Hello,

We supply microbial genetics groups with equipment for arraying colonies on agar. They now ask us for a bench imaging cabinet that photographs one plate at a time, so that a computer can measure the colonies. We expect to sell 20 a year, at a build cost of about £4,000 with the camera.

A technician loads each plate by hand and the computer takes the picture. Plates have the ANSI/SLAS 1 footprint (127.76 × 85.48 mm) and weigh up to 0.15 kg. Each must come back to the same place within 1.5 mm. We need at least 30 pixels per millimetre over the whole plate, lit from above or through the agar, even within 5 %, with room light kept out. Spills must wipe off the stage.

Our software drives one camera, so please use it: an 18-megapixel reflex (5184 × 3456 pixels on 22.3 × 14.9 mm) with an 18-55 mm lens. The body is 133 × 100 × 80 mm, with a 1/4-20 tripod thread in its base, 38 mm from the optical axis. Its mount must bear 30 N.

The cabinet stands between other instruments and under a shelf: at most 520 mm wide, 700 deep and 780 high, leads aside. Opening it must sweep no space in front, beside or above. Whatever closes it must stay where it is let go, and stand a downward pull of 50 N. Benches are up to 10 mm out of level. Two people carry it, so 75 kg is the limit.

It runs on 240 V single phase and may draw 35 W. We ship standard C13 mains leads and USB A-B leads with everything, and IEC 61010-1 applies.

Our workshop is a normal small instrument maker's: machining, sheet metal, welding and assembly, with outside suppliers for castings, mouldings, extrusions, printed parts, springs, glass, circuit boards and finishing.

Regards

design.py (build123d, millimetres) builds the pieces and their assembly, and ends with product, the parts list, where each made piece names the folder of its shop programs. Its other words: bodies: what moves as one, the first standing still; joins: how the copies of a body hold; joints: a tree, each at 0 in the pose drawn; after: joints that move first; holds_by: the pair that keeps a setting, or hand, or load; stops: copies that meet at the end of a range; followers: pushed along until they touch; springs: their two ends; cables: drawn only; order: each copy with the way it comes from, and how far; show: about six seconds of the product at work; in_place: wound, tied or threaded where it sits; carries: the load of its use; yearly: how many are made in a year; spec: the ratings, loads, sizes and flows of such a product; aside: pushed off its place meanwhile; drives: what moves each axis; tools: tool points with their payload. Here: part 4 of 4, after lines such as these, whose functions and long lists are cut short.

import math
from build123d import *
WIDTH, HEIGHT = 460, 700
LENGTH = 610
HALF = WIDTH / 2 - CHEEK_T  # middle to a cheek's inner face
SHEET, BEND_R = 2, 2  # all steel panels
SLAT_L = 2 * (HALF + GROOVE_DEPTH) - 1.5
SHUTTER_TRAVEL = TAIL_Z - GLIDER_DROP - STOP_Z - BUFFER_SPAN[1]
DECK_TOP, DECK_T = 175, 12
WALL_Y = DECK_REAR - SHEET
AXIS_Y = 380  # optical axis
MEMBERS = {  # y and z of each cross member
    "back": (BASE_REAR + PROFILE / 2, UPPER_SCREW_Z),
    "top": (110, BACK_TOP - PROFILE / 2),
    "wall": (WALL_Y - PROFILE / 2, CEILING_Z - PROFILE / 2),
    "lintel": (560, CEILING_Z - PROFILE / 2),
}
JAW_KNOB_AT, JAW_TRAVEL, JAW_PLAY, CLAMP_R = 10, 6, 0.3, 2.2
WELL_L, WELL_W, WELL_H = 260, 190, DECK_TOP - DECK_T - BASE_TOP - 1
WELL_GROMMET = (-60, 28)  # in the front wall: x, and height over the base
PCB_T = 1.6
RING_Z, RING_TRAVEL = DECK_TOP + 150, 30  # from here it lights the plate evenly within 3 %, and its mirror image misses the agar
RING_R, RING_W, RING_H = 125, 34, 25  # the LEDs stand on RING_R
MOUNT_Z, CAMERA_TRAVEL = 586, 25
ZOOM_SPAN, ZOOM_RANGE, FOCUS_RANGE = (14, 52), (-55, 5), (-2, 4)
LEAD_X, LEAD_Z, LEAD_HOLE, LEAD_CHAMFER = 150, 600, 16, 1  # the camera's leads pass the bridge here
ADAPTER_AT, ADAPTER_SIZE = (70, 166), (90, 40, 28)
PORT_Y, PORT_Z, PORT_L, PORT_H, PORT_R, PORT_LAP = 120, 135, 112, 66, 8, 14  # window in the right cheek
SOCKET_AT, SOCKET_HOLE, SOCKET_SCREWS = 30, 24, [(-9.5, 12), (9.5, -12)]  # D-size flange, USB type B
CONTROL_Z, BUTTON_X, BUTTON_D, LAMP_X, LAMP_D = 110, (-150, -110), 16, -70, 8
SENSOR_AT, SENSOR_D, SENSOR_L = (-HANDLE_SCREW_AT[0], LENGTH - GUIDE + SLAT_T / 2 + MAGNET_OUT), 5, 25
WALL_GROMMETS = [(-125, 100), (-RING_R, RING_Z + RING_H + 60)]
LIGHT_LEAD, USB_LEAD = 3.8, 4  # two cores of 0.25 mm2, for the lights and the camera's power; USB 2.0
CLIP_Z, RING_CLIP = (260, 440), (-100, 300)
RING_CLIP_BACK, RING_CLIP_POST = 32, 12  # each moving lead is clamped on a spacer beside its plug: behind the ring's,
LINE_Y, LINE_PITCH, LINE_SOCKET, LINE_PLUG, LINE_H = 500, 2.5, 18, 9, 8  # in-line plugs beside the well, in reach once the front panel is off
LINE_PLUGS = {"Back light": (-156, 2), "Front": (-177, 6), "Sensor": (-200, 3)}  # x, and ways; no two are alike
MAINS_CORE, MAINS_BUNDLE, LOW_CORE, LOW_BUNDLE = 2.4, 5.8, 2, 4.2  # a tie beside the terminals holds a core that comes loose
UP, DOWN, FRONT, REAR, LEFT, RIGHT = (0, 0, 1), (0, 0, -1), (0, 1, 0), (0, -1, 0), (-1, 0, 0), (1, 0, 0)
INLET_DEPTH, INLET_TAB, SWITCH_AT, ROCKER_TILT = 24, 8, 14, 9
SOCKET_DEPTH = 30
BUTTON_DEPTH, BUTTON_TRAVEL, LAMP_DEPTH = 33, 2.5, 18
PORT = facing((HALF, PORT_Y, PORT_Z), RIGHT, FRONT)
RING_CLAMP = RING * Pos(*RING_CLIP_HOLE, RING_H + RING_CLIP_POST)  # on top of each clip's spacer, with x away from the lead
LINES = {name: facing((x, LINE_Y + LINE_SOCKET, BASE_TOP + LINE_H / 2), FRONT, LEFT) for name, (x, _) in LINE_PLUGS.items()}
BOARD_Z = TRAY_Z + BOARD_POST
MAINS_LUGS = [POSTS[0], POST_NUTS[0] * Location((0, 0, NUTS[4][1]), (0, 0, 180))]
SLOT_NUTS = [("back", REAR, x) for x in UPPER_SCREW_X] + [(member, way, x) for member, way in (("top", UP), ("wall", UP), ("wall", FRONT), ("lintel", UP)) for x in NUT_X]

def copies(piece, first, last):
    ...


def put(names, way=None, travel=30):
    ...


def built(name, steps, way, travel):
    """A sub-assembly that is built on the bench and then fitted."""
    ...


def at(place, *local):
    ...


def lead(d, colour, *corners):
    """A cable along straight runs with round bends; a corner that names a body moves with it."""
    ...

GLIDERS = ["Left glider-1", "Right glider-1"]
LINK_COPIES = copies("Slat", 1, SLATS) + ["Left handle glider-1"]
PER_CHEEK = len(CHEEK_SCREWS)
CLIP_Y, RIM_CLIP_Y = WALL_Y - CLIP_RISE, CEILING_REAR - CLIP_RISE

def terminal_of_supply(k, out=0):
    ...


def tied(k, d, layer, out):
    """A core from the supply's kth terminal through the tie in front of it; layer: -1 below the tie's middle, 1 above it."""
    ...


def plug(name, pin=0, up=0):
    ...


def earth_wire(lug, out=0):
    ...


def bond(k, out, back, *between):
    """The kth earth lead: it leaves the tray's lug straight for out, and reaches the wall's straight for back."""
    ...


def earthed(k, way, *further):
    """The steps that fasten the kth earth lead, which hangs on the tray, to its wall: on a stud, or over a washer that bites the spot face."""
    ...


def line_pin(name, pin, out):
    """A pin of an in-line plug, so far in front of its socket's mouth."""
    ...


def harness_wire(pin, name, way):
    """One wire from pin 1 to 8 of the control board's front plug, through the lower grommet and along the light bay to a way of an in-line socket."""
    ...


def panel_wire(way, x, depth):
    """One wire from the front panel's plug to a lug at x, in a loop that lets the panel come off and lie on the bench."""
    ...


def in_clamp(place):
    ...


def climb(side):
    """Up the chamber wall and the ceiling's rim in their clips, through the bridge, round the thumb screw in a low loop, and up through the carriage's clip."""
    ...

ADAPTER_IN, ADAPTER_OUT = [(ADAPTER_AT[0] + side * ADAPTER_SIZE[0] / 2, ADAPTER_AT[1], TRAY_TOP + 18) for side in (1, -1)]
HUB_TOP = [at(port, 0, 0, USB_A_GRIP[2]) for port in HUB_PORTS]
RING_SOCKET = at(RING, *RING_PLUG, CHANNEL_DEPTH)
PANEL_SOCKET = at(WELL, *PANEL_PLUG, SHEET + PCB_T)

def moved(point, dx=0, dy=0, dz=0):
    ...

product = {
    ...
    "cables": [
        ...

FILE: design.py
        lead(LOW_CORE, "green", terminal_of_supply(3), terminal_of_supply(3, 10), terminal_of_supply(2, 10), terminal_of_supply(2)),
        lead(2.6, "green", earth_wire(MAINS_LUGS[1]), earth_wire(MAINS_LUGS[1], 8), terminal_of_supply(2, 10), terminal_of_supply(2)),
        bond(0, 16, 16, (0, 0, 30), (0, 46, 24)), bond(1, 20, 20), bond(2, 20, 50, (0, 0, 200), (-16, -50, 200)), bond(3, 16, 35), bond(4, 30, 30), bond(5, 16, 22, (-24, 0, 0)),
        *[lead(LOW_CORE, colour, *tied(k, LOW_CORE, 0, 36), moved(tied(k, LOW_CORE, 0, 36)[-1], dz=75), plug("supply", 0, 85 - 2 * k), plug("supply"))
          for k, colour in ((3, "black"), (4, "red"))],
        lead(LIGHT_LEAD, "black", ADAPTER_OUT, moved(ADAPTER_OUT, -22), moved(ADAPTER_OUT, -22, 0, 50), (LEAD_X, ADAPTER_AT[1], DECK_TOP + 10), *climb(1)),
        lead(USB_LEAD, "black", at(PORT, SOCKET_AT, 0, -SOCKET_DEPTH), at(PORT, SOCKET_AT, 0, -SOCKET_DEPTH - 45), (100, 130, 190), moved(HUB_TOP[0], dz=75), HUB_TOP[0]),
        lead(USB_LEAD, "black", HUB_TOP[1], moved(HUB_TOP[1], dz=28), moved(plug("usb"), 0, -36, 66), moved(plug("usb"), 0, -36, 5), moved(plug("usb"), 0, 0, 5)),
        lead(USB_LEAD, "black", HUB_TOP[2], moved(HUB_TOP[2], dz=45), (-LEAD_X, ADAPTER_AT[1], DECK_TOP + 5), *climb(-1)),
        lead(LIGHT_LEAD, "black", plug("ring"), plug("ring", 0, 100), *[(RING_CLIP[0], CLIP_Y, RING_CLIP[1] + dz) for dz in (-40, 40)],
             (-RING_R, WALL_Y - 55, WALL_GROMMETS[1][1] - 40), (-RING_R, WALL_Y - 55, WALL_GROMMETS[1][1]), (-RING_R, WALL_Y + 35, WALL_GROMMETS[1][1]),
             *[("ring light", moved(in_clamp(RING_CLAMP), 0, *way)) for way in ((-105, -40), (-60, -40), (-45, 0), (RING_CLIP_BACK, 0))], ("ring light", RING_SOCKET)),
        lead(LIGHT_LEAD, "black", plug("back light"), plug("back light", 0, WALL_GROMMETS[0][1] - BOARD_Z - PCB_T), (WALL_GROMMETS[0][0], WALL_Y - 14, WALL_GROMMETS[0][1]),
             (WALL_GROMMETS[0][0], WALL_Y + 40, WALL_GROMMETS[0][1]), *[at(LINES["Back light"], 0, 0, out) for out in (-235, -LINE_SOCKET)]),
        lead(LIGHT_LEAD, "black", *[at(LINES["Back light"], 0, 0, out) for out in (LINE_PLUG, 28)], at(LINES["Back light"], -30, WELL_GROMMET[1] - LINE_H / 2, 28),
             moved(PANEL_SOCKET, 0, 92, WELL_GROMMET[1] - SHEET - PCB_T), moved(PANEL_SOCKET, dz=WELL_GROMMET[1] - SHEET - PCB_T), PANEL_SOCKET),
        *[harness_wire(pin, "Sensor", way) for pin, way in ((1, 1), (2, 3))], *[harness_wire(way + 2, "Front", way) for way in range(1, 7)],
        *[lead(1.4, colour, line_pin("Sensor", way, LINE_PLUG), line_pin("Sensor", way, 24), moved(line_pin("Sensor", way, 24), dz=50),
               moved((*SENSOR_AT, CONTROL_Z), way - 2), moved((*SENSOR_AT, DECK_TOP - SENSOR_L), way - 2)) for way, colour in ((1, "white"), (3, "black"))],
        *[panel_wire(way + k, x + side * apart, depth)
          for way, x, apart, depth in ((1, BUTTON_X[0], 4, BUTTON_DEPTH), (3, BUTTON_X[1], 4, BUTTON_DEPTH), (5, LAMP_X, 1.5, LAMP_DEPTH)) for k, side in enumerate((-1, 1))],
    ],
    "order": [
        put("Base-1"), put(copies("Dowel", 8, 9), LEFT, 15), put(copies("Dowel", 10, 11), RIGHT, 15),
        *[step for k in range(1, 5) for step in built(f"foot {k}", [put([f"Foot stud-{k}", f"Foot pad-{k}"]), put(f"Lock nut-{k}", UP, 35)], DOWN, 30)],
        put(copies("Well rail", 1, 2), UP), put(copies("Cap screw", 9, 12), UP, 40), put([f"{name} socket-1" for name in LINE_PLUGS], UP),
        put(copies("Tray spacer", 1, 4), UP),
        *built("electrical tray", [
            put("Tray-1"), put(copies("Clinch nut", 1, 4) + copies("Board standoff", 1, 4) + copies("Earth screw", 1, 3), DOWN, 20),
            put(copies("Toothed washer", 10, 12), UP), put("Earth terminal-13", UP), put(copies("Nut M4", 7, 9), UP),
            *[put(name, UP) for name in ["Earth terminal-14", *copies("Earth terminal", 7, 12)]], put(copies("Toothed washer", 7, 9), UP), put(copies("Nut M4", 4, 6), UP),
            put(["Power supply-1", "Terminal cover-1"], UP), put(copies("Supply washer", 1, 4), DOWN, 10), put(copies("Supply screw", 1, 4), DOWN, 10),
            put(["Camera adapter-1", "USB hub-1"], UP), put(copies("Cover screw", 14, 17), UP, 40),
            put("Control board-1", UP), put(copies("Board screw", 5, 8), UP), put(["USB B plug-1", *copies("USB plug", 1, 2)], UP)], UP, 40),
        # The earth leads hang on the tray; the other end of each is fastened once its wall is screwed in place
        put(copies("Cap screw", 5, 8), UP, 40), *earthed(6, UP),
        *built("left side", [put("Left cheek-1"), put("Guide tape-1", RIGHT, 10), put("Guide strip-1", RIGHT, 10)], LEFT, 20),
        put(copies("Frame screw", 1, 4), LEFT), *earthed(5, RIGHT),
        *built("stage", [
            put("Deck-1"), put([*copies("Dowel", 1, 3), "Key pin-1"], UP), put(copies("Dowel", 4, 5), LEFT, 15), put(copies("Dowel", 6, 7), RIGHT, 15),
            put("Glass gasket-1", UP), put("Stage glass-1", UP), {"put": ["Glass sealant-1"], "in_place": "poured"},
            put("Shutter sensor-1", DOWN), put("Sensor nut-1", DOWN), put("Sill seal-1", UP),
            *built("post", [put("Light post-1"), put(copies("Rail stop", 1, 2), FRONT), put(copies("Cap screw", 13, 14), FRONT),
                            put(["Light rail-1", "Rail carriage-1"], FRONT), put(["Rail screw-1", "Rail screw-3"], FRONT),
                            {**put("Rail screw-2", FRONT), "aside": {"Rail carriage-1": [0, 0, RING_TRAVEL]}}], UP, 30),
            put(copies("Frame screw", 2 * PER_CHEEK + 1, 2 * PER_CHEEK + 2), DOWN),
            put("Clamp jaw-1", UP), put("Clamp spring-1", UP), put("Clamp guide-1", UP), put(copies("Cap screw", 1, 2), UP), put("Clamp knob-1", UP)], RIGHT, WIDTH),
        put(copies("Frame screw", 5, 7), LEFT),
        *built("rear wall", [
            put("Chamber wall-1"), put("Earth stud-1", REAR), put(copies("Wall stud", 1, 5), FRONT, 15), put(["Grommet-1", "Blind grommet-1"], REAR, 10)], RIGHT, 2 * HALF),
        put(copies("Cover screw", 1, 3), REAR, 200), *earthed(1, REAR),

        *[step for k, name in enumerate(MEMBERS, 1) for step in built(f"{name} member", [put(f"Cross member-{k}")] + [
            put([f"Slot nut-{n}" for n, (member, _, x) in enumerate(SLOT_NUTS, 1) if member == name and x * side > 0], (side, 0, 0), 55) for side in (-1, 1)], RIGHT, 2 * HALF)
          + [put(f"Frame screw-{7 + k}", LEFT)]],
        put(copies("Cover screw", 4, 5), FRONT, 20),
        put("Plate holder-1", UP, 20), put(["Agar dish-1", "Agar-1"], UP, 20),
        *built("ring light", [
            put("Ring housing-1"), put("Ring light board-1", DOWN), put(copies("Ring spacer", 1, 4), DOWN), put("Ring diffuser-1", DOWN),
            put(copies("Ring screw", 1, 4), DOWN), put("Light slider-1", UP), put(copies("Cap screw", 3, 4), DOWN),
            put("Lock strip-1", UP), put(copies("Rail screw", 8, 9), UP)], FRONT, 400),
        put(copies("Rail screw", 4, 7), FRONT), put("Knob washer-1", FRONT, 20), put("Knob spring-1", FRONT, 20), put("Star knob-1", FRONT, 40),
        *[put(name, UP) for name in ("Ring clip spacer-1", "Cable clip-8", "Clip washer-1", "Cap screw-15")],
        *built("ceiling", [put("Ceiling-1"), put(copies("Clinch nut", 5, 6), UP), put(copies("Wall stud", 6, 7), FRONT, 15),
                           *built("collar", [put("Collar plate-1"), put("Lens collar-1", UP)], DOWN, 30), put(copies("Collar screw", 1, 2), DOWN)], UP, 170),
        put(copies("Cover screw", 6, 9), UP, 20),
        put("Camera bridge-1", UP, 160), put(copies("Frame screw", 12, 13), LEFT),
        *built("camera", [put(["Camera body-1", "Lens barrel-1", "Zoom ring-1", "Focus group-1"]), put("Camera carriage-1", REAR), put("Tripod screw-1", REAR)], UP, 190),
        put(copies("Thumb washer", 1, 2), FRONT), put(copies("Thumb spring", 1, 2), FRONT), put(copies("Thumb screw", 1, 2), FRONT),
        put("Mini USB plug-1", LEFT), put(copies("Camera clip spacer", 1, 2), FRONT), put(copies("Cable clip", 9, 10), FRONT),
        put(copies("Clip washer", 2, 3), FRONT), put(copies("Clip screw", 1, 2), FRONT, 45),
        put("Top cover-1", UP, 50), put(copies("Cover screw", 10, 13), UP),
        *built("back light", [
            put("Light well-1"), put(copies("Light stud", 1, 4), DOWN, 15), put("Blind grommet-2", FRONT, 10),
            put("Back light board-1", UP, WELL_H), put(copies("Diffuser standoff", 1, 4), UP, WELL_H), put("Back diffuser-1", UP, WELL_H),
            put(copies("Board screw", 1, 4), UP, WELL_H)], FRONT, LENGTH - AXIS_Y + WELL_W),
        put(copies("Well screw", 1, 2), FRONT), put([f"{name} plug-1" for name in LINE_PLUGS], FRONT, 20),
        *built("front", [put("Front panel-1"), *[put([f"Light button-{k}", f"Button cap-{k}"], FRONT, 40) for k in (1, 2)], put("Status lamp-1", FRONT),
                         put(copies("Button nut", 1, 2) + ["Lamp nut-1"], REAR, 40)], FRONT, 45),
        put(copies("Panel screw", 6, 11), FRONT),
        *built("right side", [
            put("Right cheek-1"), put("Guide tape-2", LEFT, 10), put("Guide strip-2", LEFT, 10),
            *built("connectors", [put("Connector plate-1"), put("Earth stud-2", LEFT),
                                  put(["Mains inlet-1", "Mains rocker-1"], RIGHT, 40), put("USB socket-1", RIGHT, 40),
                                  put(copies("Flange screw", 1, 4), RIGHT), put(copies("Nut M3", 1, 4), LEFT, 40)], LEFT, 20),
            put(copies("Cover screw", 18, 21), LEFT)], RIGHT, 45),
        put(copies("Frame screw", PER_CHEEK + 1, 2 * PER_CHEEK), RIGHT), *earthed(4, LEFT), *earthed(2, LEFT, (0, 0, -12), (0, -PORT_Y - 20, 0)),
        put(copies("Cable clip", 1, 7), REAR, 15), put(copies("Clip nut", 1, 7), REAR, 15),
        {"put": [*copies("Mains tie", 1, 2), "Cable tie-1"], "in_place": "tied"},
        # With the cabinet's rear over the bench's edge, the curtain is fed handle first up the open ends of both grooves, whose floors then hold the slats endwise
        {"group": "shutter", "steps": [
            put("Tail bar-1"), put(GLIDERS, DOWN, 10), *[put(name, RIGHT, SLAT_L + 5) for name in LINK_COPIES[:-1]],
            *built("handle", [
                put("Handle bar-1"), put("Handle seal-1", UP), *built("left end", [put("Left handle glider-1"), put("Magnet-1", DOWN, 15)], LEFT, 20),
                put("Right handle glider-1", RIGHT, 20), put(copies("Handle screw", 1, 2), REAR, 15),
                *[put(f"Brake {piece}-{k}", way, 40) for k, way in ((1, LEFT), (2, RIGHT)) for piece in ("spring", "shoe")],
                put(copies("Shoe pin", 1, 2), REAR, 15)], RIGHT, SLAT_L + 5)]},
        {"put": ["@shutter"], "in_place": "threaded"},
        put("Stop screw-1", LEFT), put("Stop screw-2", RIGHT), put("Buffer-1", RIGHT, 10), put("Buffer-2", LEFT, 10),
        # The back panel's earth lead is long, and is fastened while the panel stands behind the cabinet
        {"group": "back", "steps": [put("Back panel-1"), put("Earth stud-3", FRONT), *earthed(3, FRONT)]},
        {"put": ["@back"], "path": [[0, -4, 0], [0, 0, -16], [0, -50, 0]]},
        put(copies("Panel screw", 1, 5), REAR, 40),
    ],
    "show": [
        {"move": {"shutter": SHUTTER_TRAVEL}, "seconds": 1.6},
        {"move": {"holder clamp": JAW_TRAVEL, "light height": RING_TRAVEL, "camera height": CAMERA_TRAVEL, "zoom": ZOOM_RANGE[0]}, "seconds": 0.8},
        {"move": {"holder clamp": 0, "light height": 0, "camera height": 0, "zoom": 0}, "seconds": 0.8},
        {"move": {"mains switch": 2 * ROCKER_TILT, "top light button": BUTTON_TRAVEL}, "seconds": 0.2},
        {"light": True, "move": {"top light button": 0, "focus": FOCUS_RANGE[1]}, "seconds": 0.5},
        {"move": {"back light button": BUTTON_TRAVEL, "focus": 0}, "seconds": 0.4},
        {"move": {"back light button": 0, "shutter": 0}, "seconds": 1.6},
    ],
    "carries": [{"on": ["Stage glass-1"], "newtons": 1.5}],
    "spec": {
        "size": [LENGTH, WIDTH, HEIGHT], "grams": 63500, "volts": 240,
        "watts": 35,  # lights 15, camera 15, controller and losses 5
        "work": [{"drive": "holder clamp", "by": "finger", "out": "holder clamp", "travel": JAW_TRAVEL}],
        "loads": [{"on": "Handle bar-1", "newtons": 50, "way": DOWN}, {"on": "Camera carriage-1", "newtons": 30, "way": DOWN}],
    },
}
